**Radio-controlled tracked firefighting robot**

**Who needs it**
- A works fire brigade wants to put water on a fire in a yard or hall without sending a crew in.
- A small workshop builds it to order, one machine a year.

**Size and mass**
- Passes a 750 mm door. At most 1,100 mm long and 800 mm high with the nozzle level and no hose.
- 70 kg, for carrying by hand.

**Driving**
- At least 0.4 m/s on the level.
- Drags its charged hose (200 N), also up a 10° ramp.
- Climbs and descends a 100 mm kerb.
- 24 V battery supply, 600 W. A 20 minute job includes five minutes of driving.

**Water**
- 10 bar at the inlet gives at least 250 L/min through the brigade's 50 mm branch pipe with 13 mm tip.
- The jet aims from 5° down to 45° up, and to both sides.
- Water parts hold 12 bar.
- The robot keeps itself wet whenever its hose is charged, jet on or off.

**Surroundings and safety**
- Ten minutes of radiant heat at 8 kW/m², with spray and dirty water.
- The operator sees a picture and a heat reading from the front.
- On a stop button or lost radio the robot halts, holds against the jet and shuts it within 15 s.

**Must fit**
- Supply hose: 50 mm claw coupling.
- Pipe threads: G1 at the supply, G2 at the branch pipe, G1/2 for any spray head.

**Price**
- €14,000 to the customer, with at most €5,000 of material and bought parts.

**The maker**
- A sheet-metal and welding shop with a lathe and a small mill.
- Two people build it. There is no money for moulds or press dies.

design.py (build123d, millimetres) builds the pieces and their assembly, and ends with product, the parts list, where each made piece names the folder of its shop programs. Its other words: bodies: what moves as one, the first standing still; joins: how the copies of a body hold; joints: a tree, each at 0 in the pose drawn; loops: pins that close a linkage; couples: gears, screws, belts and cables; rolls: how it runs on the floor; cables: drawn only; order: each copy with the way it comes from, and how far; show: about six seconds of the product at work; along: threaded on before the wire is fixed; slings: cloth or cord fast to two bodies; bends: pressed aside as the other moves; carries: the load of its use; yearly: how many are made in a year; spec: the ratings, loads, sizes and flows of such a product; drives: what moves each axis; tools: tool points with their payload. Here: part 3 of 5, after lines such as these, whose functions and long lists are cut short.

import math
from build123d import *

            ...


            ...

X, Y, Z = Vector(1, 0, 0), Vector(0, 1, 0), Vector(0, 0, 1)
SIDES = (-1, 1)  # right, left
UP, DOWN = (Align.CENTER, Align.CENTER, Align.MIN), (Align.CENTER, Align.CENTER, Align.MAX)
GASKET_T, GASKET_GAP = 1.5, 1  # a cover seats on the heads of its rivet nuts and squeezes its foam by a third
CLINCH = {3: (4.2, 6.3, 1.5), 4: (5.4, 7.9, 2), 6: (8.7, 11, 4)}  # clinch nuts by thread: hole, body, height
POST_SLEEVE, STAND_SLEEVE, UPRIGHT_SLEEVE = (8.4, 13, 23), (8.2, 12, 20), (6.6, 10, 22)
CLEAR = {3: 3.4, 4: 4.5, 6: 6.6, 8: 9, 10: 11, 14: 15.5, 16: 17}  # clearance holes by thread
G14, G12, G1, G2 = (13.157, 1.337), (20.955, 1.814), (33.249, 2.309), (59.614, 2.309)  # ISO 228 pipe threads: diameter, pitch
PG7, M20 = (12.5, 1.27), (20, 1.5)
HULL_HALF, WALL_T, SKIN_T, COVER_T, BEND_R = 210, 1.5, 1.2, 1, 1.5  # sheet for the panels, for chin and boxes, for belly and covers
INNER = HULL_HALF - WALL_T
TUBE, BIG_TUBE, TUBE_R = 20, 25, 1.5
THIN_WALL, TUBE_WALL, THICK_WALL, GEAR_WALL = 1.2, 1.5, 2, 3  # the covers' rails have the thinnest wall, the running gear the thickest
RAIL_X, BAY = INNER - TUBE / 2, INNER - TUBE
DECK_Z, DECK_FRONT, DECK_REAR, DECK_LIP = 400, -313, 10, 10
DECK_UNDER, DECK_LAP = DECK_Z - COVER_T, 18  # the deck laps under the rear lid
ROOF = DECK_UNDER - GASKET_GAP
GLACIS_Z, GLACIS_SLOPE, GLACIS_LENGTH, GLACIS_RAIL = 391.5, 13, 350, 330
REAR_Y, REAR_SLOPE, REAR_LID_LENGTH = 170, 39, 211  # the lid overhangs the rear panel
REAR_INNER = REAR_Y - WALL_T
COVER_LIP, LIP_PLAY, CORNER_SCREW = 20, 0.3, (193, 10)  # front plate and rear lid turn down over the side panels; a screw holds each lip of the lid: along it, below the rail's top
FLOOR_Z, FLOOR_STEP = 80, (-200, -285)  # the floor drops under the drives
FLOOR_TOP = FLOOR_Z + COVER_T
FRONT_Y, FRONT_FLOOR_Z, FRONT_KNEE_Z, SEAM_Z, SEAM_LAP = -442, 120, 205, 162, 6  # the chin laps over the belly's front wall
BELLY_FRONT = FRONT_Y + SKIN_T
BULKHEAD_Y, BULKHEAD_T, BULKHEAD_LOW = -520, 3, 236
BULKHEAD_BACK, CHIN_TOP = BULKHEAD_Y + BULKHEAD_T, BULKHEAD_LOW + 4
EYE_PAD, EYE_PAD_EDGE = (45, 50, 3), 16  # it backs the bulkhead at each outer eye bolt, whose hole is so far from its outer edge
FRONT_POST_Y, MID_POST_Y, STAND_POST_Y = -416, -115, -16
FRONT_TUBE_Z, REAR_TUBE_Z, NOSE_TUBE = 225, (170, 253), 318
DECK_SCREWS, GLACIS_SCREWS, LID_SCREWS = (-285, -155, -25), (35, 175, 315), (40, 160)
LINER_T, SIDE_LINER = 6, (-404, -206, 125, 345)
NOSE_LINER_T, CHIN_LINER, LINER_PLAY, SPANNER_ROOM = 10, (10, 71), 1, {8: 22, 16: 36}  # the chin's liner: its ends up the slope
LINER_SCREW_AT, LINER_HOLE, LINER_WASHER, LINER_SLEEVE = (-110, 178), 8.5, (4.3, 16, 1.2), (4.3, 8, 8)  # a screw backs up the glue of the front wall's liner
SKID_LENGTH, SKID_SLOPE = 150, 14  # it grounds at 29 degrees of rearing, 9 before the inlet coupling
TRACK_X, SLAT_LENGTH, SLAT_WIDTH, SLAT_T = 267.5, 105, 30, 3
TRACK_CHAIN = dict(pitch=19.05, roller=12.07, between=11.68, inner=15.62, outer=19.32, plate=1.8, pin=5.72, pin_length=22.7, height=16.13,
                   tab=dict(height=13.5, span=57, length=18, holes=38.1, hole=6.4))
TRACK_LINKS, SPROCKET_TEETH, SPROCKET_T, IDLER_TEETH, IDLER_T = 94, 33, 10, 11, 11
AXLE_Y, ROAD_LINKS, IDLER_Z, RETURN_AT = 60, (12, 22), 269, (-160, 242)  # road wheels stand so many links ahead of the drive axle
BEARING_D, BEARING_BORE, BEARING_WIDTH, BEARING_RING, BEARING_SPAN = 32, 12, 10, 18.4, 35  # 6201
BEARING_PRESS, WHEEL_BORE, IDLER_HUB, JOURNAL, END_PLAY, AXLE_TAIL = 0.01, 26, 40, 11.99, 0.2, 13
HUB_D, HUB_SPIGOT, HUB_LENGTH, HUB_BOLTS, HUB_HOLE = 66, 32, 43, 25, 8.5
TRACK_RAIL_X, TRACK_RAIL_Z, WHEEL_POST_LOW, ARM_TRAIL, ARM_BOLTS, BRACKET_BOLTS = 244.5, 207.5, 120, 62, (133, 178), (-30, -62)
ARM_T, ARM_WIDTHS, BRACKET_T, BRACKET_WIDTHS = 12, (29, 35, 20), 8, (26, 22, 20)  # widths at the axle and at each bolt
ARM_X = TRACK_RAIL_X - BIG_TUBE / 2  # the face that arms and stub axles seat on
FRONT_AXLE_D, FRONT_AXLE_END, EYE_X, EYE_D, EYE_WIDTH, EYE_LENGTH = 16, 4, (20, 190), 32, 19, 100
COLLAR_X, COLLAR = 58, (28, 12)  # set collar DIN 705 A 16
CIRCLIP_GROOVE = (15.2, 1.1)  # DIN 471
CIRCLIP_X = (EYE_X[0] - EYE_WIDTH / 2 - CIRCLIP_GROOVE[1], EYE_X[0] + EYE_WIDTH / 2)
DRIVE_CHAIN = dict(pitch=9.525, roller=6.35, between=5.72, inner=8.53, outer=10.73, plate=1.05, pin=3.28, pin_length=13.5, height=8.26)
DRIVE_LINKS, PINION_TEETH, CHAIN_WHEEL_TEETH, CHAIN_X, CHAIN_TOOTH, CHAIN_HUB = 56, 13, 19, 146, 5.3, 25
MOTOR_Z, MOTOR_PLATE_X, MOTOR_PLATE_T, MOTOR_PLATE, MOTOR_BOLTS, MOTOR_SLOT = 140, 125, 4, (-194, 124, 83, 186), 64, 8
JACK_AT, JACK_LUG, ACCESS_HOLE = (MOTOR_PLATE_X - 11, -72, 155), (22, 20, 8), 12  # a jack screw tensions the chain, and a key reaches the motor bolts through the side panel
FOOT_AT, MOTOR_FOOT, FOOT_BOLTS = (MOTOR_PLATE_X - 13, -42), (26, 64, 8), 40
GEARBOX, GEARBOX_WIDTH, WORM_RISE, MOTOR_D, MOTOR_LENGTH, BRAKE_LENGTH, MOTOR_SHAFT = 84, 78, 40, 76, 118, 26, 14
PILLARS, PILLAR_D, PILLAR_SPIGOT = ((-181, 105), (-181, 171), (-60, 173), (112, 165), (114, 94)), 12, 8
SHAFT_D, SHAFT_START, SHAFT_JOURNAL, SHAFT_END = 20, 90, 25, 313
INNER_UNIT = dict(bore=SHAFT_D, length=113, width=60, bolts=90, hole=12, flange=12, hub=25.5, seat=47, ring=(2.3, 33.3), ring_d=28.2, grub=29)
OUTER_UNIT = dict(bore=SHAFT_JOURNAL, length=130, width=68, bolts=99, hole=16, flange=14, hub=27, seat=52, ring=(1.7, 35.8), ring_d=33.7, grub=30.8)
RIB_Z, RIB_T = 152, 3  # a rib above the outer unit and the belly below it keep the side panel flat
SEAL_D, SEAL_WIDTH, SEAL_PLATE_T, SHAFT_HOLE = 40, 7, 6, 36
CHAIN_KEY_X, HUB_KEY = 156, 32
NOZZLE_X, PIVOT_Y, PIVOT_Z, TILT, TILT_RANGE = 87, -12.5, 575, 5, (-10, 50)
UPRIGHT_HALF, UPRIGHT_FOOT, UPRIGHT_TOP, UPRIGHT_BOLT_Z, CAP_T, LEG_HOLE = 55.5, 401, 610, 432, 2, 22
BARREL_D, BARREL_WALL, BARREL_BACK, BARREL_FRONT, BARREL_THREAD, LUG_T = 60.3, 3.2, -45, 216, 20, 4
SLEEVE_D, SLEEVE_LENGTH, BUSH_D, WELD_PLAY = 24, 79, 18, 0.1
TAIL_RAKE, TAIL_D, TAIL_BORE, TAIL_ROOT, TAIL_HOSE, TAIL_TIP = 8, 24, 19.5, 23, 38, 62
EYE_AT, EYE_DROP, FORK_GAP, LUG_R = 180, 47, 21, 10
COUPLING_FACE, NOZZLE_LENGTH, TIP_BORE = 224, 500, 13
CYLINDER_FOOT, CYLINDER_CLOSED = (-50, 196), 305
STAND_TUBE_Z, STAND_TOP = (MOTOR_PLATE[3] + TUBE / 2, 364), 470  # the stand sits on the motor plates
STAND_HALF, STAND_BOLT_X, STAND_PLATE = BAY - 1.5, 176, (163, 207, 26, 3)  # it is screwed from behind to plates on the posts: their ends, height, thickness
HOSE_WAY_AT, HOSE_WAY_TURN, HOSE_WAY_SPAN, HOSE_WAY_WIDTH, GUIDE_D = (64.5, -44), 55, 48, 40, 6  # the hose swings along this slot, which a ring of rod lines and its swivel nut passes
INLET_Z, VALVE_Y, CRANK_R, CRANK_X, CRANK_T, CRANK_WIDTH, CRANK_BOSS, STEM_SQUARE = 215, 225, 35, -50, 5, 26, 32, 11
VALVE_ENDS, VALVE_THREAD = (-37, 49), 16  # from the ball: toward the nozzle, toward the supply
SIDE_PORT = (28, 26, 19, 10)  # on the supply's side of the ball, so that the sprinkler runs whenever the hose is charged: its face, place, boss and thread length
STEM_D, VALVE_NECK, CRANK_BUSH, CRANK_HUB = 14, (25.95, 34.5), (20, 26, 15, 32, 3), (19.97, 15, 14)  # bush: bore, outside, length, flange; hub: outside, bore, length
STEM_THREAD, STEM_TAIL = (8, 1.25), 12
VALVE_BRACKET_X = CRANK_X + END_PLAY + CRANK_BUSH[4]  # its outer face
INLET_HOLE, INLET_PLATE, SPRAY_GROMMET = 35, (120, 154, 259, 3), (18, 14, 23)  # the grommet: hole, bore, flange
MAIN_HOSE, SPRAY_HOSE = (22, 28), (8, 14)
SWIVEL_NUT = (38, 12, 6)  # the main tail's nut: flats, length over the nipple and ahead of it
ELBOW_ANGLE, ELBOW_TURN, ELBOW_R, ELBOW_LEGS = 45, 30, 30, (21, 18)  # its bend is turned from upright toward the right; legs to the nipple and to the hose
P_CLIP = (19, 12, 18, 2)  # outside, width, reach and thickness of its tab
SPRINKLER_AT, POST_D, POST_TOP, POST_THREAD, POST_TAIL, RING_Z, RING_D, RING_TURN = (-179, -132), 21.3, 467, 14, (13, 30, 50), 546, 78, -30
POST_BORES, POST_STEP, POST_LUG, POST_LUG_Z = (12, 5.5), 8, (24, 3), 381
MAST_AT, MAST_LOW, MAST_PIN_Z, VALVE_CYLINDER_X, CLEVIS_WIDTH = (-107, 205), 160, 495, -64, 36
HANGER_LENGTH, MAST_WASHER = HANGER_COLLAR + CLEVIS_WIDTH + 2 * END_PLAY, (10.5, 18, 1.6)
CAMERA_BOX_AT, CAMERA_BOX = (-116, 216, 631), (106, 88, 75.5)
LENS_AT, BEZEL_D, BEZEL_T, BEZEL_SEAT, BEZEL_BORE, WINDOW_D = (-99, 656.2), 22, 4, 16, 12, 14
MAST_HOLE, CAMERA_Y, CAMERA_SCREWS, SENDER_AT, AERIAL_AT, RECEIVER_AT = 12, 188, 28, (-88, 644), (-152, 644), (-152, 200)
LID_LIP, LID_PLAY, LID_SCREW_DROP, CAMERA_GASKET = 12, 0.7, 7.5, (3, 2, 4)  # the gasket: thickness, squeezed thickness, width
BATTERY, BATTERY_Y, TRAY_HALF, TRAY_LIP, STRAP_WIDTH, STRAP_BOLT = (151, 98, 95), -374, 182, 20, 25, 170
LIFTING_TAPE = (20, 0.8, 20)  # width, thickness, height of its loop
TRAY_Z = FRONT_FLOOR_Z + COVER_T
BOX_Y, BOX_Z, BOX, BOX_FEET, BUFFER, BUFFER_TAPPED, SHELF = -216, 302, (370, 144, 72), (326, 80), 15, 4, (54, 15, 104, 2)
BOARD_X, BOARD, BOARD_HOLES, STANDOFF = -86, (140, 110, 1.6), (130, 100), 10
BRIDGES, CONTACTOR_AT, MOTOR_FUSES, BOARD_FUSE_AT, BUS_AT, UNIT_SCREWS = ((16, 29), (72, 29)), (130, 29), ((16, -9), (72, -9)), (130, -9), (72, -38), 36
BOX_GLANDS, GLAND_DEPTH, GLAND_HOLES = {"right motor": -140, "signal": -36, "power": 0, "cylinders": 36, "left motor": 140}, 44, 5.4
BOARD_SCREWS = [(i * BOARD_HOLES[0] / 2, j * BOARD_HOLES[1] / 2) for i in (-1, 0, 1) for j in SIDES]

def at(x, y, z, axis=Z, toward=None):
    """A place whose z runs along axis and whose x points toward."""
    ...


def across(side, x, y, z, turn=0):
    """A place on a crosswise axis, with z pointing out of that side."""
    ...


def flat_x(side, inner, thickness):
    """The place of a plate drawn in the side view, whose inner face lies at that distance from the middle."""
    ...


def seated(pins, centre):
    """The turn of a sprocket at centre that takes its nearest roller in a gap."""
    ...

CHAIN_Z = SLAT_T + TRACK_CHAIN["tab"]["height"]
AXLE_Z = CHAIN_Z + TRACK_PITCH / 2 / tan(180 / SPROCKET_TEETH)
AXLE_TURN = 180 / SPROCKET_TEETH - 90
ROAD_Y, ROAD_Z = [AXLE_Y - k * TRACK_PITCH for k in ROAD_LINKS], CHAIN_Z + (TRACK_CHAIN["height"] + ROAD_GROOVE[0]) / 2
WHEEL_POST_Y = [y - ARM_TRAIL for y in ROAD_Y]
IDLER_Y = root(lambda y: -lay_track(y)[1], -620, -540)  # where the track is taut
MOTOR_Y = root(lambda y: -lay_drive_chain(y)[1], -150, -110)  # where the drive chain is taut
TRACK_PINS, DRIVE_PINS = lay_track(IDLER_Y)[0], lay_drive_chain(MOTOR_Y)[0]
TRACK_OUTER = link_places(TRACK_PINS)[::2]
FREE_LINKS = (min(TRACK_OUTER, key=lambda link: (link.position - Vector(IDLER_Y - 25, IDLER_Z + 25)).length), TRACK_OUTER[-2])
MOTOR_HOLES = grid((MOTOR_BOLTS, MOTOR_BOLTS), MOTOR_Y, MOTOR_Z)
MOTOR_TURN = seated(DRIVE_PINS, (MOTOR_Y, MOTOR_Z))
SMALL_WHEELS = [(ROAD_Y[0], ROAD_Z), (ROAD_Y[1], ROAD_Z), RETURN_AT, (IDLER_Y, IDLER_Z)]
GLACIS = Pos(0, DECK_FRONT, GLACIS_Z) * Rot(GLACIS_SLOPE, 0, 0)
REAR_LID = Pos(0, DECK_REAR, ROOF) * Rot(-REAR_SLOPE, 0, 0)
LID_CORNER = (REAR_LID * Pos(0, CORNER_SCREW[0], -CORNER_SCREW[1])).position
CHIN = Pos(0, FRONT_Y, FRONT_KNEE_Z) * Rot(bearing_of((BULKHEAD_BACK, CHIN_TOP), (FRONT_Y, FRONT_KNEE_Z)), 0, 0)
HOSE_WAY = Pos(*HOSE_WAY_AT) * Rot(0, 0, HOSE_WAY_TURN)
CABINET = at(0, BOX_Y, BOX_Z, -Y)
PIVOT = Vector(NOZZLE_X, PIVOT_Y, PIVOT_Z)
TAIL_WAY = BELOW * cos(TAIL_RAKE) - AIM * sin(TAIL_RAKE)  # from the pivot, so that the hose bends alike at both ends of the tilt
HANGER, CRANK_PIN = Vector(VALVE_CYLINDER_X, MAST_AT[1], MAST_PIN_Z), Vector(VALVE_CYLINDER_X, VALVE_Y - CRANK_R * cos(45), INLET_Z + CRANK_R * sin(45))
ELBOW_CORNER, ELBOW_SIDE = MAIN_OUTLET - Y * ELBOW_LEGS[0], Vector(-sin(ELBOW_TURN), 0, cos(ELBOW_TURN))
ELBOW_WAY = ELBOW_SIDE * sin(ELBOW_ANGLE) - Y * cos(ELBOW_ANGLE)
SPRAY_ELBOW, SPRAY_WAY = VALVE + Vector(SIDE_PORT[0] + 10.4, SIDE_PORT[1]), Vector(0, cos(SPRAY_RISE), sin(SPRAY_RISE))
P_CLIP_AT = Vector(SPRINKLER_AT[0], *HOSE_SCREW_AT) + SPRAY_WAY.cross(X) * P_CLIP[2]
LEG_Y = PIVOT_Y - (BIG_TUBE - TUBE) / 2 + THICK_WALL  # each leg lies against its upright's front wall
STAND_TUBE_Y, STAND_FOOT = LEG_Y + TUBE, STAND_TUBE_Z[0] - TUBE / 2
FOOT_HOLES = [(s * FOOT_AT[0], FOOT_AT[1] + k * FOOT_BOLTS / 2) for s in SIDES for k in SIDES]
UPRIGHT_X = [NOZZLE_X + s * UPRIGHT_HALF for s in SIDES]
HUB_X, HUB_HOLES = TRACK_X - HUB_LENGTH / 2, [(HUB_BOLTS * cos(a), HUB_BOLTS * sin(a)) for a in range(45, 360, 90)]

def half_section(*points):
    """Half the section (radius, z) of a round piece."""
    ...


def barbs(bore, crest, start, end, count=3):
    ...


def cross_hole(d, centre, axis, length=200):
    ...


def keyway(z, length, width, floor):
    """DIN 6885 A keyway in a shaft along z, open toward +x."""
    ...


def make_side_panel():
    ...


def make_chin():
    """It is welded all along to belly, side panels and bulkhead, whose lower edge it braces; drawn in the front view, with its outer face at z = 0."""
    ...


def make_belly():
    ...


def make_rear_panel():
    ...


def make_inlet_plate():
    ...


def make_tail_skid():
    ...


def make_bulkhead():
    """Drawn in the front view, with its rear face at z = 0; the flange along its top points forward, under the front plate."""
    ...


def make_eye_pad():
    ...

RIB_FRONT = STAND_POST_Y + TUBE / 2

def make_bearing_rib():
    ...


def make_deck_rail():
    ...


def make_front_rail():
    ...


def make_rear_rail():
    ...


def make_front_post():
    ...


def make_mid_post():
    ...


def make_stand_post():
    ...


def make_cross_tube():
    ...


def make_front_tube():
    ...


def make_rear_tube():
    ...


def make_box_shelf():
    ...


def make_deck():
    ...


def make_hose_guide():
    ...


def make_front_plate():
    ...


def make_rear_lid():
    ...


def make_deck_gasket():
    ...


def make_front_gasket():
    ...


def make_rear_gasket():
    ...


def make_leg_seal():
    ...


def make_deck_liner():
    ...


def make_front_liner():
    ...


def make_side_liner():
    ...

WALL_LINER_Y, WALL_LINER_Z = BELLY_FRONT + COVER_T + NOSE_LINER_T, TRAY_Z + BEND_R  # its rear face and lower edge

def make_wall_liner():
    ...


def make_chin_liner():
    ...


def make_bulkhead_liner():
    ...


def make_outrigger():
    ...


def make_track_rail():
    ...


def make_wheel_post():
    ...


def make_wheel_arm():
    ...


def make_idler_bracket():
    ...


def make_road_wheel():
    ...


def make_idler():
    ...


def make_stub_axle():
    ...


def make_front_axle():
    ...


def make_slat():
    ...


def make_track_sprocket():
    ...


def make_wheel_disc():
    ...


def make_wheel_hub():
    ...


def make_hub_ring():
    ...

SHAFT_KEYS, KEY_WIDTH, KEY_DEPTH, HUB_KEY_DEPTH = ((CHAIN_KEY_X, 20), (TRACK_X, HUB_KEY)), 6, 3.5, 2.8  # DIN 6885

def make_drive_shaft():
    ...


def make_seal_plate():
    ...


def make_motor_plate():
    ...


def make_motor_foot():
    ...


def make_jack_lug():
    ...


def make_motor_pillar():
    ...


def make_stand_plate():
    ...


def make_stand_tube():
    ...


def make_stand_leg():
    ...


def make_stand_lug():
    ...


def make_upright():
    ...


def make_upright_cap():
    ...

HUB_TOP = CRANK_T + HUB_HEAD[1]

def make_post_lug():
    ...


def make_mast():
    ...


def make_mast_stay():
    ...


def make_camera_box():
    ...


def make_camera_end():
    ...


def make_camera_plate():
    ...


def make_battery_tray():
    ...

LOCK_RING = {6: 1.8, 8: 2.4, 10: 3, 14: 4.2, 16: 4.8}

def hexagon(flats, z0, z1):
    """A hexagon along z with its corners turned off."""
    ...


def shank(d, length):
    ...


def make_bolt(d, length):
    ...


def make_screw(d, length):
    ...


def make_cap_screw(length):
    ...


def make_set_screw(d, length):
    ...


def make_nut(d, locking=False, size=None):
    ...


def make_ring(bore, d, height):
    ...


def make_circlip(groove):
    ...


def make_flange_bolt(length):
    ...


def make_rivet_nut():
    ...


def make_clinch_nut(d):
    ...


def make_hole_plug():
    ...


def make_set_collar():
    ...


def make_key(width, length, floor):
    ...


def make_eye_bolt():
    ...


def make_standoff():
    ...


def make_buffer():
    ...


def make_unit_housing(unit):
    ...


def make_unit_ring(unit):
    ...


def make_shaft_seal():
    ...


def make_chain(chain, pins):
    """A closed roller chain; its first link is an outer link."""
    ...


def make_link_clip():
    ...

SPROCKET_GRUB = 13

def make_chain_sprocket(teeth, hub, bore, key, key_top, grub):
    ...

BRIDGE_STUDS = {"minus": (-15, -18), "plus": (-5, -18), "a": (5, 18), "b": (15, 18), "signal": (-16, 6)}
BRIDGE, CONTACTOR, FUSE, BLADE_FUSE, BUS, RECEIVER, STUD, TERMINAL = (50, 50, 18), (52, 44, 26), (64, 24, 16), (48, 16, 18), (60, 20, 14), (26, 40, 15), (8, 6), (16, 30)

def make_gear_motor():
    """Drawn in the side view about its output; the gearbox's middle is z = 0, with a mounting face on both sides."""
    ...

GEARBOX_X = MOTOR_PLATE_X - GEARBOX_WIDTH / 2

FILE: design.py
def make_gear_motor_shaft():
    r, end = MOTOR_SHAFT / 2, CHAIN_X + CHAIN_HUB - CHAIN_TOOTH / 2 - GEARBOX_X
    with BuildPart() as shaft:
        revolve(half_section((0, -GEARBOX_WIDTH / 2), (r, -GEARBOX_WIDTH / 2), (r, -15), (16, -15), (16, 15), (r, 15), (r, end - 0.5), (r - 0.5, end), (0, end)))
        extrude(keyway(CHAIN_KEY_X - GEARBOX_X, 20, 5, 4), amount=4, mode=Mode.SUBTRACT)
    return shaft.part


def make_tilt_cylinder():
    top = CYLINDER_CLOSED - 17
    with BuildPart() as housing:
        with BuildSketch(Plane.XY.offset(14)):
            with Locations((-19, 0)):
                SlotCenterToCenter(38, 44)
        extrude(amount=30)
        Box(20, 20, 15, align=UP)
        with Locations(at(0, 0, 0, Y)):
            Cylinder(10, 20)
            Hole(3.2)
        with Locations((0, 0, 44)):
            Cylinder(16.5, top - 44, align=UP)
        with Locations((-38, 0, 44)):
            Cylinder(17, 58, align=UP)
        with Locations((0, 0, top)):
            Cylinder(18, 14, align=DOWN)
            Cylinder(10.15, top - 42, align=DOWN, mode=Mode.SUBTRACT)
        with Locations(at(-58, 0, 29, -X)):
            Cylinder(5, 9, align=UP)
    return housing.part


def make_cylinder_rod(d, length, pin):
    """The eye is at the origin."""
    with BuildPart() as rod:
        revolve(half_section((0, -length), (d / 2, -length), (d / 2, d / 2 - 2), (d / 2 - 2, d / 2), (0, d / 2)))
        cross_hole(pin, (0, 0, 0), Y)
    return rod.part


VALVE_CYLINDER_END = (CRANK_PIN - HANGER).length - 18


def make_valve_cylinder_tube():
    with BuildPart() as tube:
        with Locations(at(0, 0, 0, X)):
            Cylinder(11, CLEVIS_WIDTH)
        Box(CLEVIS_WIDTH, 22, 24, align=UP)
        Box(12, 24, 26, mode=Mode.SUBTRACT)
        revolve(half_section((0, 22), (21, 22), (21, 32), (15, 32), (15, VALVE_CYLINDER_END), (8.15, VALVE_CYLINDER_END), (8.15, 130), (0, 130)))
        cross_hole(12, (0, 0, 0), X)
    return tube.part


def make_valve_cylinder_case():
    with BuildPart() as case:
        revolve(half_section((0, 32), (23, 32), (23, 98), (20.5, 104), (20.5, 133), (0, 133)))
        with Locations(at(21, 0, 57, X)):
            Cylinder(28, 79, align=UP)
        fillet(case.edges().group_by(Axis.X)[-1], 4)
        with Locations(at(0, -20, 85, -Y)):
            Cylinder(5, 10, align=UP)
        Cylinder(15, 300, mode=Mode.SUBTRACT)
    return case.part


# ======== bought: water fittings
def claws(turn):
    """The two claws of a 50 mm fire hose coupling, which hook over the other half's flange; the face is z = 0."""
    with BuildPart() as pair:
        with PolarLocations(37, 2, turn):
            with Locations((0, 0, -10)):
                Box(11, 20, 24, align=(Align.MIN, Align.CENTER, Align.MIN))
        with Locations((0, 0, -0.5)):
            Cylinder(42.3, 10.5, align=UP, mode=Mode.SUBTRACT)
        Cylinder(49, 40, mode=Mode.INTERSECT)
    return pair.part


def make_branch_pipe():
    length, end, start = NOZZLE_LENGTH - COUPLING_FACE, BARREL_FRONT - COUPLING_FACE, BARREL_FRONT - BARREL_THREAD - COUPLING_FACE
    with BuildPart() as pipe:  # the two halves of its coupling meet at z = 0
        revolve(half_section((G2[0] / 2, start), (36, start), (38, start + 2), (38, start + 7), (35, start + 8), (35, -10), (42, -10), (42, -0.8), (41, 0), (42, 0.8), (42, 10), (36, 10), (36, 17), (33, 19),
                             (31, 19), (31, 30), (28.5, 33), (27, 60), (12, length - 16), (13.5, length - 14), (13.5, length - 2), (12, length), (8, length), (8, length - 3), (TIP_BORE / 2, length - 3),
                             (TIP_BORE / 2, length - 22), (22, 55), (22, end), (G2[0] / 2, end)))
        add(claws(90))
        add(mirror(claws(0), Plane.XY, mode=Mode.PRIVATE))
    return pipe.part


def make_inlet_coupling():
    with BuildPart() as coupling:  # its face is z = 0, its G1 thread ends at z = -62
        revolve(half_section((12.5, -62), (G1[0] / 2, -62), (G1[0] / 2, -46), (19, -46), (19, -34), (34, -24), (35, -10), (42, -10), (42, 0), (22, 0), (22, -18), (12.5, -34)))
        add(hexagon(41, -46, -34))
        Hole(12.5)
        add(claws(0))
    return coupling.part


def make_valve_body():
    (start, end), (face, port, boss, tapped) = VALVE_ENDS, SIDE_PORT
    with BuildPart() as body:  # the supply is at +z, the stem along -x
        Cylinder(22.5, 44)
        add(hexagon(40, start, end))
        with Locations(at(0, 0, 0, -X)):
            Cylinder(VALVE_NECK[0] / 2, VALVE_NECK[1], align=UP)
            Cylinder(STEM_D / 2 + 0.05, 40, align=UP, mode=Mode.SUBTRACT)
        with Locations(at(face, 0, port, X)):
            Cylinder(boss / 2, face, align=DOWN)
            Cylinder(G14[0] / 2, tapped, align=DOWN, mode=Mode.SUBTRACT)
            Cylinder(4, face, align=DOWN, mode=Mode.SUBTRACT)
        Hole(12.5)
        Sphere(19.05, mode=Mode.SUBTRACT)
        with Locations((0, 0, start), (0, 0, end)):
            Cylinder(G1[0] / 2, 2 * VALVE_THREAD, mode=Mode.SUBTRACT)
    return body.part


STEM_SHOULDER = HUB_TOP - CRANK_X + END_PLAY  # the nut seats here and leaves the crank floating


def make_valve_ball():
    seat = -CRANK_X
    with BuildPart() as ball:  # the stem runs along z, the bore along x
        Sphere(19)
        Cylinder(STEM_D / 2, seat, align=UP)
        with BuildSketch(Plane.XY.offset(seat)):
            Rectangle(STEM_SQUARE, STEM_SQUARE, rotation=45)
            Circle(STEM_D / 2, mode=Mode.INTERSECT)
        extrude(amount=STEM_SHOULDER - seat)
        Cylinder(STEM_THREAD[0] / 2, STEM_SHOULDER + STEM_TAIL, align=UP)
        cross_hole(25, (0, 0, 0), X)
    return ball.part


def make_elbow(thread, length, body, hose, crest, tail, bore):
    """The tail's axis passes through the origin along x; the thread points to -z."""
    under = 0.6 * body
    with BuildPart() as elbow:
        with Locations((0, 0, -under)):
            Box(body, body, under + body / 2, align=UP)
            Cylinder(thread / 2, length, align=DOWN)
        add(revolve(half_section((0, 0), (hose / 2 - 0.1, 0), *barbs(hose, crest, body / 2 + 0.2 * tail, body / 2 + tail, 4), (0, body / 2 + tail)), mode=Mode.PRIVATE), rotation=(0, 90, 0))
        with Locations((0, 0, bore / 2)):
            Cylinder(bore / 2 + 0.2, 100, align=DOWN, mode=Mode.SUBTRACT)
        cross_hole(bore, (50, 0, 0), X, 100)
    return elbow.part


def make_main_tail():
    (flats, over, ahead), r, bore, stem = SWIVEL_NUT, (TAIL_D - WELD_PLAY) / 2, TAIL_BORE / 2, TAIL_TIP - TAIL_HOSE
    corner, way = Z * ELBOW_LEGS[0], Vector(sin(ELBOW_ANGLE), 0, cos(ELBOW_ANGLE))
    neck = corner + way * ELBOW_LEGS[1]
    with BuildPart() as barbed:
        revolve(half_section((bore, 0), (MAIN_HOSE[0] / 2 - 0.1, 0), *barbs(MAIN_HOSE[0], 2 * r, 3, stem), (bore, stem)))
    with BuildPart() as tail:  # the nipple's end is z = 0; nut, washer and tube are drawn as one
        add(hexagon(flats, -over, ahead))
        Cylinder(G1[0] / 2, over, align=DOWN, mode=Mode.SUBTRACT)
        Hole(bore)
        add(make_hose((TAIL_BORE, 2 * r), [Z * ahead, corner, neck], ELBOW_R))
        with Locations(at(*neck, way, Y)):
            add(barbed.part)
    return tail.part


def make_hose(size, corners, radius):
    with BuildPart() as hose:
        with BuildLine() as path:
            FilletPolyline(*corners, radius=radius)
        with BuildSketch(Plane(corners[0], z_dir=corners[1] - corners[0])):
            Circle(size[1] / 2)
            Circle(size[0] / 2, mode=Mode.SUBTRACT)
        sweep(path=path.line)
    return hose.part

# The main hose hangs in a loop below the deck, which it draws on as the nozzle rises. From 10 degrees up it leans on the hose guide, and it never bends tighter than 80 mm
MAIN_PATH = [PIVOT + TAIL_WAY * TAIL_HOSE, PIVOT + TAIL_WAY * 94, Vector(69, -50, 408), Vector(0, -89, 334), Vector(-46, -7, 287), ELBOW_CORNER + ELBOW_WAY * 69, ELBOW_CORNER + ELBOW_WAY * ELBOW_LEGS[1]]
SPRAY_PATH = [Vector(*SPRINKLER_AT, DECK_Z - POST_TAIL[1] - 1), P_CLIP_AT + SPRAY_WAY * ((SPRINKLER_AT[1] - P_CLIP_AT.Y) / SPRAY_WAY.Y), P_CLIP_AT + SPRAY_WAY * 70, Vector(0, 100, 297),
              Vector(SPRAY_ELBOW.X, 105, INLET_Z), SPRAY_ELBOW - Y * 8]


def make_hose_clip(d):
    with BuildPart() as clip:
        Cylinder(d / 2 + 0.7, 9)
        with Locations(at(d / 2 + 4, 0, 0, Y)):
            Cylinder(3.8, 14)
        Hole(d / 2)
    return clip.part


def make_p_clip():
    d, width, reach, t = P_CLIP
    with BuildPart() as clip:  # the hose runs along z, the screw along x
        Cylinder(d / 2, width)
        with Locations((-d / 2, 0, 0)):
            Box(t, reach + width / 2, width, align=(Align.MIN, Align.MAX, Align.CENTER))
        Hole(SPRAY_HOSE[1] / 2)
        cross_hole(CLEAR[6], (0, -reach, 0), X)
    return clip.part


def make_ferrule():
    r, lip, end = MAIN_HOSE[1] / 2, (TAIL_D - WELD_PLAY) / 2, TAIL_TIP - 3
    with BuildPart() as ferrule:
        revolve(half_section((lip, TAIL_HOSE - 2), (r, TAIL_HOSE - 2), (r + 1, TAIL_HOSE - 1), (r + 1, end), (r, end), (r, TAIL_HOSE), (lip, TAIL_HOSE)))
    return ferrule.part


def make_sprinkler_body():
    ring, r = RING_Z - POST_TOP, RING_D / 2
    with BuildPart() as body:
        with Locations(at(0, 0, ring, Y)):
            Cylinder(r, 10)
            Hole(r - 6)
        fillet(body.edges().filter_by(GeomType.CIRCLE), 2)
        revolve(half_section((0, 0), (12, 0), (12, 30), (8, 36), (8, 48), (4.5, 55), (0, 55)))
        add(hexagon(25, 0, 22))
        with Locations((0, 0, ring + r - 9)):
            Cylinder(5, 19, align=UP)
        Cylinder(G12[0] / 2, POST_THREAD, align=UP, mode=Mode.SUBTRACT)
        Cylinder(6, 28, align=UP, mode=Mode.SUBTRACT)
        Hole(2)
        with Locations((0, 0, ring + r)):
            Cylinder(3.1, 4.4, mode=Mode.SUBTRACT)
    return body.part


def make_sprinkler_spinner():
    ring, r = RING_Z - POST_TOP, RING_D / 2
    with BuildPart() as spinner:
        revolve(half_section((0, 59), (4.5, 63), (3, 68), (3, ring + r - 9.3), (1.9, ring + r - 9.3), (1.9, ring + r - 2), (3, ring + r - 2), (3, ring + r + 2), (0, ring + r + 2)))
        with Locations(at(1, 0, 64, Vector(sin(30), 0, cos(30)), Y)):
            Box(7, 4, 32, align=UP)
    return spinner.part


# ======== bought: electrics
def make_battery():
    with BuildPart() as battery:
        Box(*BATTERY, align=UP)
        fillet(battery.edges(), 3)
        with Locations((BATTERY[0] / 2 - TERMINAL[0], 0, BATTERY[2])):
            with GridLocations(0, 2 * TERMINAL[1], 1, 2):
                Box(12, 7, STUD[1], align=UP)
    return battery.part


def make_lifting_tape():
    (width, t, loop), y, top = LIFTING_TAPE, BATTERY[1] / 2, BATTERY[2]
    with BuildSketch(Plane.YZ) as inside:
        Polygon((-y, 0), (y, 0), (y, top), (4 - y / 2, top), (-y / 2, top + loop), (-y, top + loop), align=None)
        fillet(inside.vertices(), 3)
    with BuildPart() as tape:  # a sling that passes under the battery between two pads; its slack stands up ahead of the strap
        extrude(offset(inside.sketch, t, mode=Mode.PRIVATE), amount=width / 2, both=True)
        extrude(inside.sketch, amount=width / 2, both=True, mode=Mode.SUBTRACT)
    return tape.part


def unit_block(size, studs):
    """An electrical unit with two M4 holes in its foot, and terminals on top."""
    with BuildPart() as unit:
        Box(*size, align=UP)
        fillet(unit.edges().filter_by(Axis.Z), 2)
        for x, y in studs.values():
            with Locations((x, y, size[2])):
                Box(STUD[0], STUD[0], STUD[1], align=UP)
        with GridLocations(UNIT_SCREWS, 0, 2, 1):
            Cylinder(2, 8, align=UP, mode=Mode.SUBTRACT)
    return unit.part


def make_bridge():
    with BuildPart() as bridge:
        add(unit_block(BRIDGE, BRIDGE_STUDS))
        with Locations((0, 0, 11.5)):
            with GridLocations(4.5, 0, 7, 1):
                Box(2.5, 50, 9, mode=Mode.SUBTRACT)
    return bridge.part


def make_receiver():
    with BuildPart() as receiver:
        Box(*RECEIVER, align=UP)
        fillet(receiver.edges().filter_by(Axis.Z), 3)
    return receiver.part


def make_switch_body(d, depth, wall):
    """The part of a 22 mm panel switch that comes from behind; the panel's outer face is z = 0."""
    with BuildPart() as body:
        revolve(half_section((0, -depth), (d / 2, -depth), (d / 2, -wall), (11, -wall), (11, 8), (6.1, 8), (6.1, -4.9), (8.1, -4.9), (8.1, -8), (0, -8)))
        with Locations((0, 0, -depth)):
            with GridLocations(d / 2, 0, 2, 1):
                Box(8, 8, 6, align=DOWN)
    return body.part


def make_stop_head():
    with BuildPart() as head:
        revolve(half_section((0, -3), (6, -3), (6, 16), (20, 16), (20, 22), (17, 28), (10, 31), (0, 32)))
    return head.part


def make_isolator_spindle():
    with BuildPart() as spindle:
        revolve(half_section((0, -8), (8, -8), (8, -5), (6, -5), (6, 8.5), (4, 8.5), (4, 19.5), (3.5, 20), (0, 20)))
    return spindle.part


def make_isolator_knob():
    with BuildPart() as knob:
        revolve(half_section((0, 8.5), (14, 8.5), (14, 14), (0, 14)))
        with BuildSketch(Plane.XY.offset(14)):
            SlotOverall(44, 10)
        extrude(amount=14)
        Cylinder(3.98, 20, align=UP, mode=Mode.SUBTRACT)
    return knob.part


def make_panel_socket(d, flange, front, back, wall=WALL_T):
    """A round socket that comes from behind; the panel's outer face is z = 0."""
    with BuildPart() as socket:
        revolve(half_section((0, -back), (0.4 * d, -back), (0.4 * d, -wall - 2.5), (flange / 2, -wall - 2.5), (flange / 2, -wall), (d / 2, -wall), (d / 2, front), (0.38 * d, front), (0.38 * d, 2), (0, 2)))
    return socket.part


def make_gland():
    with BuildPart() as gland:
        add(hexagon(15, 0, 5))
        revolve(half_section((0, -7), (PG7[0] / 2, -7), (PG7[0] / 2, 5.5), (8.4, 5.5), (8.4, 16), (6, 21), (0, 21)))
        Hole(2.75)
    return gland.part


def make_box_gland(hole):
    with BuildPart() as gland:  # its insert has four holes; spare ones are plugged
        add(hexagon(25, 0, 6.5))
        revolve(half_section((0, -8), (M20[0] / 2, -8), (M20[0] / 2, 8), (12.5, 8), (12.5, 22), (9, 27), (0, 27)))
        with GridLocations(GLAND_HOLES, GLAND_HOLES, 2, 2):
            Hole(hole / 2)
    return gland.part


def make_aerial():
    with BuildPart() as aerial:  # a knuckle turns its whip upright, along +x
        revolve(half_section((3.175, 0), (5, 0), (5, 26), (0, 26), (0, 9), (3.175, 9)))
        with Locations(at(0, 0, 21, X)):
            Cone(4.5, 3, 55, align=UP)
    return aerial.part


def make_sensor(nose, length):
    """A sensor whose M8 body passes through a wall from outside."""
    with BuildPart() as sensor:
        add(hexagon(14, 0, 6))
        revolve(shank(8, 14))
        Cylinder(nose / 2, length, align=UP)
    return sensor.part


def make_camera():
    with BuildPart() as camera:  # it looks along -y
        Box(38, 16, 38)
        with Locations(at(0, -8, 0, -Y)):
            Cylinder(7, 6, align=UP)
        with Locations((0, 0, -19)):
            with GridLocations(CAMERA_SCREWS, 0, 2, 1):
                Cylinder(1.5, 7, align=UP, mode=Mode.SUBTRACT)
    return camera.part


def make_window():
    with BuildPart() as window:
        Cylinder(WINDOW_D / 2, 2, align=UP)
    return window.part


def make_sender():
    with BuildPart() as sender:  # the wall's outer face is z = 0
        with Locations((0, 0, -SKIN_T)):
            Box(22, 10, 30, align=DOWN)
            Cylinder(3.175, 9, align=UP)
    return sender.part


if __name__ == "__main__":
    m4x8, m4x12, m3x6, m14x40, rivet_nut = make_screw(4, 8), make_screw(4, 12), make_screw(3, 6), make_bolt(14, 40), make_rivet_nut()
    lock, clinch = {d: make_nut(d, True) for d in LOCK_RING}, {d: make_clinch_nut(d) for d in CLINCH}
    side_panel, slat, idler, road_wheel, stub_axle = make_side_panel(), make_slat(), make_idler(), make_road_wheel(), make_stub_axle()
    track_chain, drive_chain = make_chain(TRACK_CHAIN, TRACK_PINS), make_chain(DRIVE_CHAIN, DRIVE_PINS)
    inner_ring, outer_ring = make_ring(BEARING_BORE, BEARING_RING, BEARING_WIDTH), make_ring(BEARING_RING + 0.1, BEARING_D, BEARING_WIDTH)
    deck_rail, glacis_rail, rear_rail, front_post, mid_post, stand_post = make_deck_rail(), make_front_rail(), make_rear_rail(), make_front_post(), make_mid_post(), make_stand_post()
    cross_tube, rear_tube, box_shelf, outrigger, track_rail, wheel_post = make_cross_tube(), make_rear_tube(), make_box_shelf(), make_outrigger(), make_track_rail(), make_wheel_post()
    wheel_arm, idler_bracket, front_axle, eye_bolt, sprocket, disc = make_wheel_arm(), make_idler_bracket(), make_front_axle(), make_eye_bolt(), make_track_sprocket(), make_wheel_disc()
    hub, hub_ring, drive_shaft, seal_plate, motor_plate, pillar = make_wheel_hub(), make_hub_ring(), make_drive_shaft(), make_seal_plate(), make_motor_plate(), make_motor_pillar()
    gear_motor, motor_shaft = make_gear_motor(), make_gear_motor_shaft()
    chain_wheel, pinion = make_chain_sprocket(CHAIN_WHEEL_TEETH, 43, SHAFT_D, 6, 12.8, 6), make_chain_sprocket(PINION_TEETH, 28, MOTOR_SHAFT, 5, 9.3, 6)
    stand_plate, stand_tube, stand_leg, stand_lug, upright, cap = make_stand_plate(), make_stand_tube(), make_stand_leg(), make_stand_lug(), make_upright(), make_upright_cap()
    nut_12, nut_16, washer_8, grub = make_nut(12, size=(18, 6)), make_nut(16), make_ring(8.4, 16, 1.6), make_set_screw(6, 6)
    m6x12, cap_screw, m6x35, m8x35, m8x55, m10x30 = make_screw(6, 12), make_cap_screw(16), make_screw(6, 35), make_bolt(8, 35), make_bolt(8, 55), make_bolt(10, 30)
    circlip, post_sleeve, hole_plug, buffer, standoff, battery = make_circlip(CIRCLIP_GROOVE[0]), make_ring(*POST_SLEEVE), make_hole_plug(), make_buffer(), make_standoff(), make_battery()

    def on_axle(s, x):
        return across(s, x, AXLE_Y, AXLE_Z, AXLE_TURN)

    def on_motor(s, x):
        return across(s, x, MOTOR_Y, MOTOR_Z, MOTOR_TURN)

    def panel(x, z):
        return at(x, REAR_Y, z, Y, X)

    def in_box(x, up, depth=SKIN_T):
        return CABINET * Pos(x, up, depth)

    bearings = [across(s, x, y, z) for s in SIDES for y, z in SMALL_WHEELS for x in (TRACK_X - BEARING_SPAN / 2, TRACK_X + BEARING_SPAN / 2 - BEARING_WIDTH)]
    units = [(unit, s * x, X * (s * way)) for s in SIDES for unit, x, way in ((OUTER_UNIT, HULL_HALF, 1), (INNER_UNIT, MOTOR_PLATE_X, -1))]
    outer_bolts, inner_bolts = [[AXLE_Y + k * unit["bolts"] / 2 for k in SIDES] for unit in (OUTER_UNIT, INNER_UNIT)]
    hub_bolts = [Pos(*p) for p in HUB_HOLES]
    axle_end = TRACK_X + BEARING_SPAN / 2 + END_PLAY
    radial = Rot(0, 90, 0)
    sideways = Rot(-90, 0, 0)
    crank = across(-1, -CRANK_X, VALVE_Y, INLET_Z, 135)
    mast_face = MAST_AT[0] + TUBE / 2
    camera_front, camera_rear, camera_top = CAMERA_BOX_AT[1] - CAMERA_BOX[1] / 2, CAMERA_BOX_AT[1] + CAMERA_BOX[1] / 2, CAMERA_BOX_AT[2] + CAMERA_BOX[2] + CAMERA_GASKET[1]
    camera_feet = [(LENS_AT[0] + s * CAMERA_SCREWS / 2, CAMERA_Y) for s in SIDES]
    fork = FORK_GAP / 2 + LUG_T
    cover_screws = [*[Pos(s * RAIL_X, y, ROOF) for s in SIDES for y in DECK_SCREWS], *[GLACIS * Pos(s * RAIL_X, -y, 0) for s in SIDES for y in GLACIS_SCREWS],
                    *[REAR_LID * Pos(s * RAIL_X, y, 0) for s in SIDES for y in LID_SCREWS]]
    lid_screws = [at(CAMERA_BOX_AT[0] + s * CAMERA_BOX[0] / 2, CAMERA_BOX_AT[1], camera_top - LID_SCREW_DROP, X * s) for s in SIDES]
    aerials = [at(x, camera_rear, z, Y, Z) for x, z in (SENDER_AT, AERIAL_AT)]
    lifted, flipped = Pos(0, 0, GASKET_GAP), Rot(180, 0, 0)
    glands = {name: at(x, BOX_Y - GLAND_DEPTH, BOX_Z - BOX[1] / 2, -Z) for name, x in BOX_GLANDS.items()}
    motor_bolts = [across(s, MOTOR_PLATE_X + MOTOR_PLATE_T, y, z) for s in SIDES for y, z in MOTOR_HOLES]
    jacks = [at(s * JACK_AT[0], *JACK_AT[1:], Y) for s in SIDES]
    collars = [across(s, COLLAR_X, IDLER_Y, IDLER_Z, -90) for s in SIDES]
    stand_bolts = [(s, s * STAND_BOLT_X, z) for s in SIDES for z in STAND_TUBE_Z]
    stand_face = STAND_TUBE_Y - TUBE / 2
    valve_bracket = across(-1, -VALVE_BRACKET_X, VALVE_Y, INLET_Z)
    post_bolts = [across(s, ARM_X + GEAR_WALL, y, z) for s in SIDES for y, z in (*[(y, z) for y in WHEEL_POST_Y for z in ARM_BOLTS], *[(RETURN_AT[0] + y, TRACK_RAIL_Z) for y in BRACKET_BOLTS])]
    liner_screw, clip_tab = at(LINER_SCREW_AT[0], 0, LINER_SCREW_AT[1], Y), P_CLIP_AT.X - P_CLIP[0] / 2
    leg_wall, mast_nut = LEG_Y - TUBE / 2 + TUBE_WALL, mast_face - TUBE - MAST_WASHER[2]
    board_holes = [(BOARD_X + x, y) for x, y in BOARD_SCREWS]

    assembly = Compound(children=[
        make_belly(),  # Belly-1
        at(0, FRONT_Y, 0, -Y) * make_chin(),  # Chin-1
        *[flat_x(s, INNER, WALL_T) * side_panel for s in SIDES],  # Side panel
        at(0, REAR_Y, 0, -Y) * make_rear_panel(),  # Rear panel-1
        at(0, REAR_Y + INLET_PLATE[3], 0, -Y) * make_inlet_plate(),  # Inlet plate-1
        at(0, REAR_Y + INLET_PLATE[3], REAR_TUBE_Z[0], Vector(0, cos(SKID_SLOPE), -sin(SKID_SLOPE)), -X) * make_tail_skid(),  # Tail skid-1
        at(0, BULKHEAD_BACK, 0, -Y) * make_bulkhead(),  # Bulkhead-1
        *[at(s * EYE_X[1], BULKHEAD_BACK, IDLER_Z, Y, X * s) * make_eye_pad() for s in SIDES],  # Eye pad
        *[at(s * RAIL_X, DECK_REAR, ROOF - TUBE / 2, -Y) * deck_rail for s in SIDES],  # Deck rail
        *[at(s * RAIL_X, DECK_FRONT, GLACIS_Z - TUBE / 2 / cos(GLACIS_SLOPE), Vector(0, -cos(GLACIS_SLOPE), -sin(GLACIS_SLOPE))) * glacis_rail for s in SIDES],  # Front rail
        *[at(s * RAIL_X, DECK_REAR, ROOF - TUBE / 2 / cos(REAR_SLOPE), Vector(0, cos(REAR_SLOPE), -sin(REAR_SLOPE)), -X) * rear_rail for s in SIDES],  # Rear rail
        *[Pos(s * RAIL_X, FRONT_POST_Y, TRAY_Z) * front_post for s in SIDES],  # Front post
        *[Pos(s * RAIL_X, MID_POST_Y, FLOOR_TOP) * mid_post for s in SIDES],  # Mid post
        *[Pos(s * RAIL_X, STAND_POST_Y, FLOOR_TOP) * stand_post for s in SIDES],  # Stand post
        *[at(s * RAIL_X, RIB_FRONT, RIB_Z + RIB_T / 2, Y) * make_bearing_rib() for s in SIDES],  # Bearing rib
        *[at(x, stand_face, z, -Y, X * s) * stand_plate for s, x, z in stand_bolts],  # Stand plate
        at(-INNER, FRONT_POST_Y - TUBE, FRONT_TUBE_Z, X) * make_front_tube(),  # Front tube-1
        at(-BAY, DECK_FRONT + TUBE / 2, ROOF - TUBE / 2, X) * cross_tube,  # Cross tube-1
        GLACIS * at(-BAY, -NOSE_TUBE, -TUBE / 2, X) * cross_tube,  # Cross tube-2
        Pos(*SPRINKLER_AT, POST_LUG_Z) * make_post_lug(),  # Post lug-1
        *[at(-INNER, REAR_INNER - TUBE / 2, z, X) * rear_tube for z in REAR_TUBE_Z],  # Rear tube
        *[at(s * INNER, BOX_Y + BUFFER, BOX_Z, Y, X * -s) * box_shelf for s in SIDES],  # Box shelf
        *[across(s, HULL_HALF, y, TRACK_RAIL_Z) * outrigger for s in SIDES for y in (MID_POST_Y, FRONT_POST_Y)],  # Outrigger
        *[at(s * TRACK_RAIL_X, MID_POST_Y + BIG_TUBE / 2, TRACK_RAIL_Z, -Y, X * s) * track_rail for s in SIDES],  # Track rail
        *[at(s * TRACK_RAIL_X, y, WHEEL_POST_LOW, Z, X * s) * wheel_post for s in SIDES for y in WHEEL_POST_Y],  # Wheel post
        *[at(MAST_AT[0], REAR_Y, z, Y) * make_mast_stay() for z in REAR_TUBE_Z],  # Mast stay
        Pos(*MAST_AT, MAST_LOW) * make_mast(),  # Mast-1
        Pos(*CAMERA_BOX_AT) * make_camera_box(),  # Camera box-1
        *[Pos(*CAMERA_BOX_AT) * flat_x(s, CAMERA_BOX[0] / 2 - SKIN_T, SKIN_T) * make_camera_end() for s in SIDES],  # Camera end
        Pos(*MAST_AT, CAMERA_BOX_AT[2] + SKIN_T) * make_camera_plate(),  # Camera plate-1
        Pos(0, BATTERY_Y, TRAY_Z) * make_battery_tray(),  # Battery tray-1
        Pos(0, 0, DECK_UNDER) * make_deck(),  # Deck-1
        HOSE_WAY * Pos(0, 0, DECK_Z - GUIDE_D / 2) * make_hose_guide(),  # Hose guide-1
        Pos(0, 0, DECK_UNDER) * make_deck_gasket(),  # Deck gasket-1
        GLACIS * lifted * make_front_plate(),  # Front plate-1
        *[GLACIS * Pos(s * RAIL_X, 0, GASKET_GAP) * make_front_gasket() for s in SIDES],  # Front gasket
        REAR_LID * lifted * make_rear_lid(),  # Rear lid-1
        REAR_LID * lifted * make_rear_gasket(),  # Rear gasket-1
        *[place * rivet_nut for place in cover_screws],  # Rivet nut
        *[place * Pos(0, 0, GASKET_GAP + COVER_T) * m4x12 for place in cover_screws],  # Cover screw
        *[across(s, HULL_HALF + LIP_PLAY + COVER_T, LID_CORNER.Y, LID_CORNER.Z) * m4x8 for s in SIDES],  # Corner screw
        *[across(s, INNER, LID_CORNER.Y, LID_CORNER.Z) * flipped * clinch[4] for s in SIDES],  # Corner nut
        Pos(0, 0, DECK_UNDER - LINER_T) * make_deck_liner(),  # Deck liner-1
        GLACIS * Pos(0, -6, GASKET_GAP - LINER_T) * make_front_liner(),  # Front liner-1
        *[flat_x(s, INNER - LINER_T, LINER_T) * Pos(SIDE_LINER[0], SIDE_LINER[2], 0) * make_side_liner() for s in SIDES],  # Side liner
        at(0, WALL_LINER_Y, 0, -Y) * make_wall_liner(),  # Wall liner-1
        CHIN * Pos(0, -CHIN_LINER[0], SKIN_T) * make_chin_liner(),  # Chin liner-1
        at(0, BULKHEAD_BACK + NOSE_LINER_T, 0, -Y) * make_bulkhead_liner(),  # Bulkhead liner-1
        liner_screw * Pos(0, 0, FRONT_Y) * flipped * make_screw(4, 16),  # Liner screw-1
        liner_screw * Pos(0, 0, BELLY_FRONT) * make_ring(*LINER_SLEEVE),  # Liner sleeve-1
        liner_screw * Pos(0, 0, BELLY_FRONT + LINER_SLEEVE[2]) * make_ring(*LINER_WASHER),  # Liner washer-1
        liner_screw * Pos(0, 0, BELLY_FRONT + LINER_SLEEVE[2] + LINER_WASHER[2]) * make_nut(4),  # Liner nut-1

        *[across(s, INNER, AXLE_Y, AXLE_Z) * seal_plate for s in SIDES],  # Seal plate
        *[across(s, INNER - SEAL_PLATE_T, AXLE_Y, AXLE_Z) * make_shaft_seal() for s in SIDES],  # Shaft seal
        *[at(x, AXLE_Y, AXLE_Z, way) * make_unit_housing(unit) for unit, x, way in units[::2]],  # Outer flange unit
        *[at(x, AXLE_Y, AXLE_Z, way, Z) * make_unit_ring(unit) for unit, x, way in units[::2]],  # Outer flange unit ring
        *[at(x, AXLE_Y, AXLE_Z, way) * make_unit_housing(unit) for unit, x, way in units[1::2]],  # Flange unit
        *[at(x, AXLE_Y, AXLE_Z, way, Z) * make_unit_ring(unit) for unit, x, way in units[1::2]],  # Flange unit ring
        *[at(x, AXLE_Y, AXLE_Z, way, Z) * Pos(unit["bore"] / 2 + 6, 0, unit["grub"]) * radial * grub for unit, x, way in units],  # Set screw
        *[across(s, HULL_HALF + OUTER_UNIT["flange"], y, AXLE_Z) * m14x40 for s in SIDES for y in outer_bolts],  # Outer unit bolt
        *[at(s * (INNER - SEAL_PLATE_T), y, AXLE_Z, X * -s) * lock[14] for s in SIDES for y in outer_bolts],  # Lock nut M14
        *[at(s * (MOTOR_PLATE_X - INNER_UNIT["flange"]), y, AXLE_Z, X * -s) * m10x30 for s in SIDES for y in inner_bolts],  # Inner unit bolt
        *[across(s, MOTOR_PLATE_X + MOTOR_PLATE_T, y, AXLE_Z) * lock[10] for s in SIDES for y in inner_bolts],  # Lock nut M10
        *[on_axle(s, 0) * drive_shaft for s in SIDES],  # Drive shaft
        *[on_axle(s, CHAIN_KEY_X) * make_key(KEY_WIDTH, 20, SHAFT_D / 2 - KEY_DEPTH) for s in SIDES],  # Chain wheel key
        *[on_axle(s, TRACK_X) * make_key(KEY_WIDTH, HUB_KEY, SHAFT_D / 2 - KEY_DEPTH) for s in SIDES],  # Hub key
        *[on_axle(s, CHAIN_X) * chain_wheel for s in SIDES],  # Chain wheel
        *[on_axle(s, CHAIN_X + SPROCKET_GRUB) * Pos(0, SHAFT_D / 2 + 6, 0) * sideways * grub for s in SIDES],  # Set screw
        *[flat_x(s, MOTOR_PLATE_X, MOTOR_PLATE_T) * motor_plate for s in SIDES],  # Motor plate
        *[Pos(s * FOOT_AT[0], FOOT_AT[1], FLOOR_TOP) * make_motor_foot() for s in SIDES],  # Motor foot
        *[at(x, y, FLOOR_Z, -Z) * make_screw(8, 10) for x, y in FOOT_HOLES],  # Foot screw
        *[across(s, MOTOR_PLATE_X + MOTOR_PLATE_T, y, z) * pillar for s in SIDES for y, z in PILLARS],  # Motor pillar
        *[across(s, HULL_HALF, y, z) * m6x12 for s in SIDES for y, z in PILLARS],  # Pillar screw
        *[at(s * GEARBOX_X, MOTOR_Y, MOTOR_Z, X) * gear_motor for s in SIDES],  # Gear motor
        *[on_motor(s, GEARBOX_X) * motor_shaft for s in SIDES],  # Gear motor shaft
        *[place * make_ring(6.4, 12, 1.6) for place in motor_bolts],  # Motor washer
        *[place * Pos(0, 0, 1.6) * cap_screw for place in motor_bolts],  # Motor bolt

        *[across(s, HULL_HALF, y, z) * hole_plug for s in SIDES for y, z in MOTOR_HOLES],  # Hole plug
        *[place * make_jack_lug() for place in jacks],  # Jack lug
        *[place * Pos(0, 0, JACK_LUG[2]) * make_nut(6) for place in jacks],  # Jack nut
        *[at(s * JACK_AT[0], MOTOR_Y + GEARBOX / 2 + 35, JACK_AT[2], Y) * make_bolt(6, 35) for s in SIDES],  # Jack screw
        *[on_motor(s, CHAIN_KEY_X) * make_key(5, 20, 4) for s in SIDES],  # Pinion key
        *[on_motor(s, CHAIN_X) * pinion for s in SIDES],  # Pinion
        *[on_motor(s, CHAIN_X + SPROCKET_GRUB) * Pos(0, MOTOR_SHAFT / 2 + 6, 0) * sideways * grub for s in SIDES],  # Set screw
        *[flat_x(s, CHAIN_X, 0) * drive_chain for s in SIDES],  # Drive chain

        *[on_axle(s, TRACK_X) * hub for s in SIDES],  # Wheel hub
        *[on_axle(s, TRACK_X) * sprocket for s in SIDES],  # Track sprocket
        *[on_axle(s, TRACK_X + SPROCKET_T / 2) * hub_ring for s in SIDES],  # Hub ring
        *[place * disc for s in SIDES for place in (on_axle(s, HUB_X), on_axle(s, HUB_X + HUB_LENGTH) * flipped)],  # Wheel disc
        *[on_axle(s, HUB_X) * place * flipped * m8x55 for s in SIDES for place in hub_bolts],  # Hub bolt
        *[on_axle(s, HUB_X + HUB_LENGTH) * place * lock[8] for s in SIDES for place in hub_bolts],  # Hub bolt nut
        *[on_axle(s, HUB_X + HUB_LENGTH) * make_ring(17, 30, 3) for s in SIDES],  # Washer M16
        *[on_axle(s, HUB_X + HUB_LENGTH + 3) * lock[16] for s in SIDES],  # Shaft nut
        *[flat_x(s, ARM_X - ARM_T, ARM_T) * Pos(y, ROAD_Z, 0) * wheel_arm for s in SIDES for y in ROAD_Y],  # Wheel arm
        *[flat_x(s, ARM_X - BRACKET_T, BRACKET_T) * Pos(*RETURN_AT, 0) * idler_bracket for s in SIDES],  # Idler bracket
        *[place * post_sleeve for place in post_bolts],  # Post sleeve
        *[place * Pos(0, 0, POST_SLEEVE[2]) * m8x35 for place in post_bolts],  # Arm bolt
        *[across(s, ARM_X, y, z) * stub_axle for s in SIDES for y, z in SMALL_WHEELS[:3]],  # Stub axle
        *[at(s * (ARM_X - t), y, z, X * -s) * nut_12 for s in SIDES for (y, z), t in zip(SMALL_WHEELS, (ARM_T, ARM_T, BRACKET_T))],  # Stub nut
        *[across(s, TRACK_X, y, z) * road_wheel for s in SIDES for y, z in SMALL_WHEELS[:2]],  # Road wheel
        *[across(s, TRACK_X, *centre, seated(TRACK_PINS, centre)) * idler for s in SIDES for centre in SMALL_WHEELS[2:]],  # Idler
        *[place * inner_ring for place in bearings],  # Bearing inner ring
        *[place * outer_ring for place in bearings],  # Bearing outer ring
        *[across(s, axle_end, y, z) * washer_8 for s in SIDES for y, z in SMALL_WHEELS],  # Axle washer
        *[across(s, axle_end + 1.6, y, z) * lock[8] for s in SIDES for y, z in SMALL_WHEELS],  # Axle nut
        *[across(s, 0, IDLER_Y, IDLER_Z) * front_axle for s in SIDES],  # Front axle
        *[across(s, x + 0.05, IDLER_Y, IDLER_Z) * circlip for s in SIDES for x in CIRCLIP_X],  # Axle circlip
        *[place * make_set_collar() for place in collars],  # Set collar
        *[place * Pos(FRONT_AXLE_D / 2 + 12, 0, 0) * radial * make_bolt(6, 12) for place in collars],  # Collar bolt
        *[at(s * x, IDLER_Y, IDLER_Z, -Y) * eye_bolt for s in SIDES for x in EYE_X],  # Eye bolt
        *[at(s * x, BULKHEAD_Y, IDLER_Z, -Y) * nut_16 for s in SIDES for x in EYE_X],  # Tension nut
        *[at(s * x, BULKHEAD_BACK + pad, IDLER_Z, Y) * nut_16 for s in SIDES for x, pad in zip(EYE_X, (0, EYE_PAD[2]))],  # Tension nut
        *[flat_x(s, TRACK_X, 0) * track_chain for s in SIDES],  # Track chain
        *[flat_x(s, TRACK_X, 0) * link * Pos(0, 0, TRACK_CHAIN["outer"] / 2) * make_link_clip() for s, link in zip(SIDES, FREE_LINKS)],  # Link clip
        *[flat_x(s, TRACK_X, 0) * link * Pos(0, CHAIN_Z - SLAT_T / 2, 0) * slat for s, free in zip(SIDES, FREE_LINKS) for link in TRACK_OUTER if link is not free],  # Slat

        *[at(-STAND_HALF, STAND_TUBE_Y, z, X) * stand_tube for z in STAND_TUBE_Z],  # Stand tube
        *[Pos(x, LEG_Y, STAND_FOOT) * stand_leg for x in UPRIGHT_X],  # Stand leg
        *[Pos(NOZZLE_X, 0, 0) * flat_x(s, FORK_GAP / 2, LUG_T) * Pos(*CYLINDER_FOOT, 0) * stand_lug for s in SIDES],  # Stand lug
        *[at(x, stand_face + TUBE_WALL + STAND_SLEEVE[2], z, Y) * make_flange_bolt(30) for _, x, z in stand_bolts],  # Stand screw
        *[at(x, stand_face + TUBE_WALL, z, Y) * make_ring(*STAND_SLEEVE) for _, x, z in stand_bolts],  # Stand sleeve
        *[at(x, stand_face - STAND_PLATE[3], z, -Y) * clinch[6] for _, x, z in stand_bolts],  # Stand nut
        *[Pos(x, LEG_Y, DECK_Z) * make_leg_seal() for x in UPRIGHT_X],  # Leg seal
        *[Pos(x, PIVOT_Y, UPRIGHT_FOOT) * upright for x in UPRIGHT_X],  # Upright
        *[Pos(x, PIVOT_Y, UPRIGHT_TOP) * cap for x in UPRIGHT_X],  # Upright cap
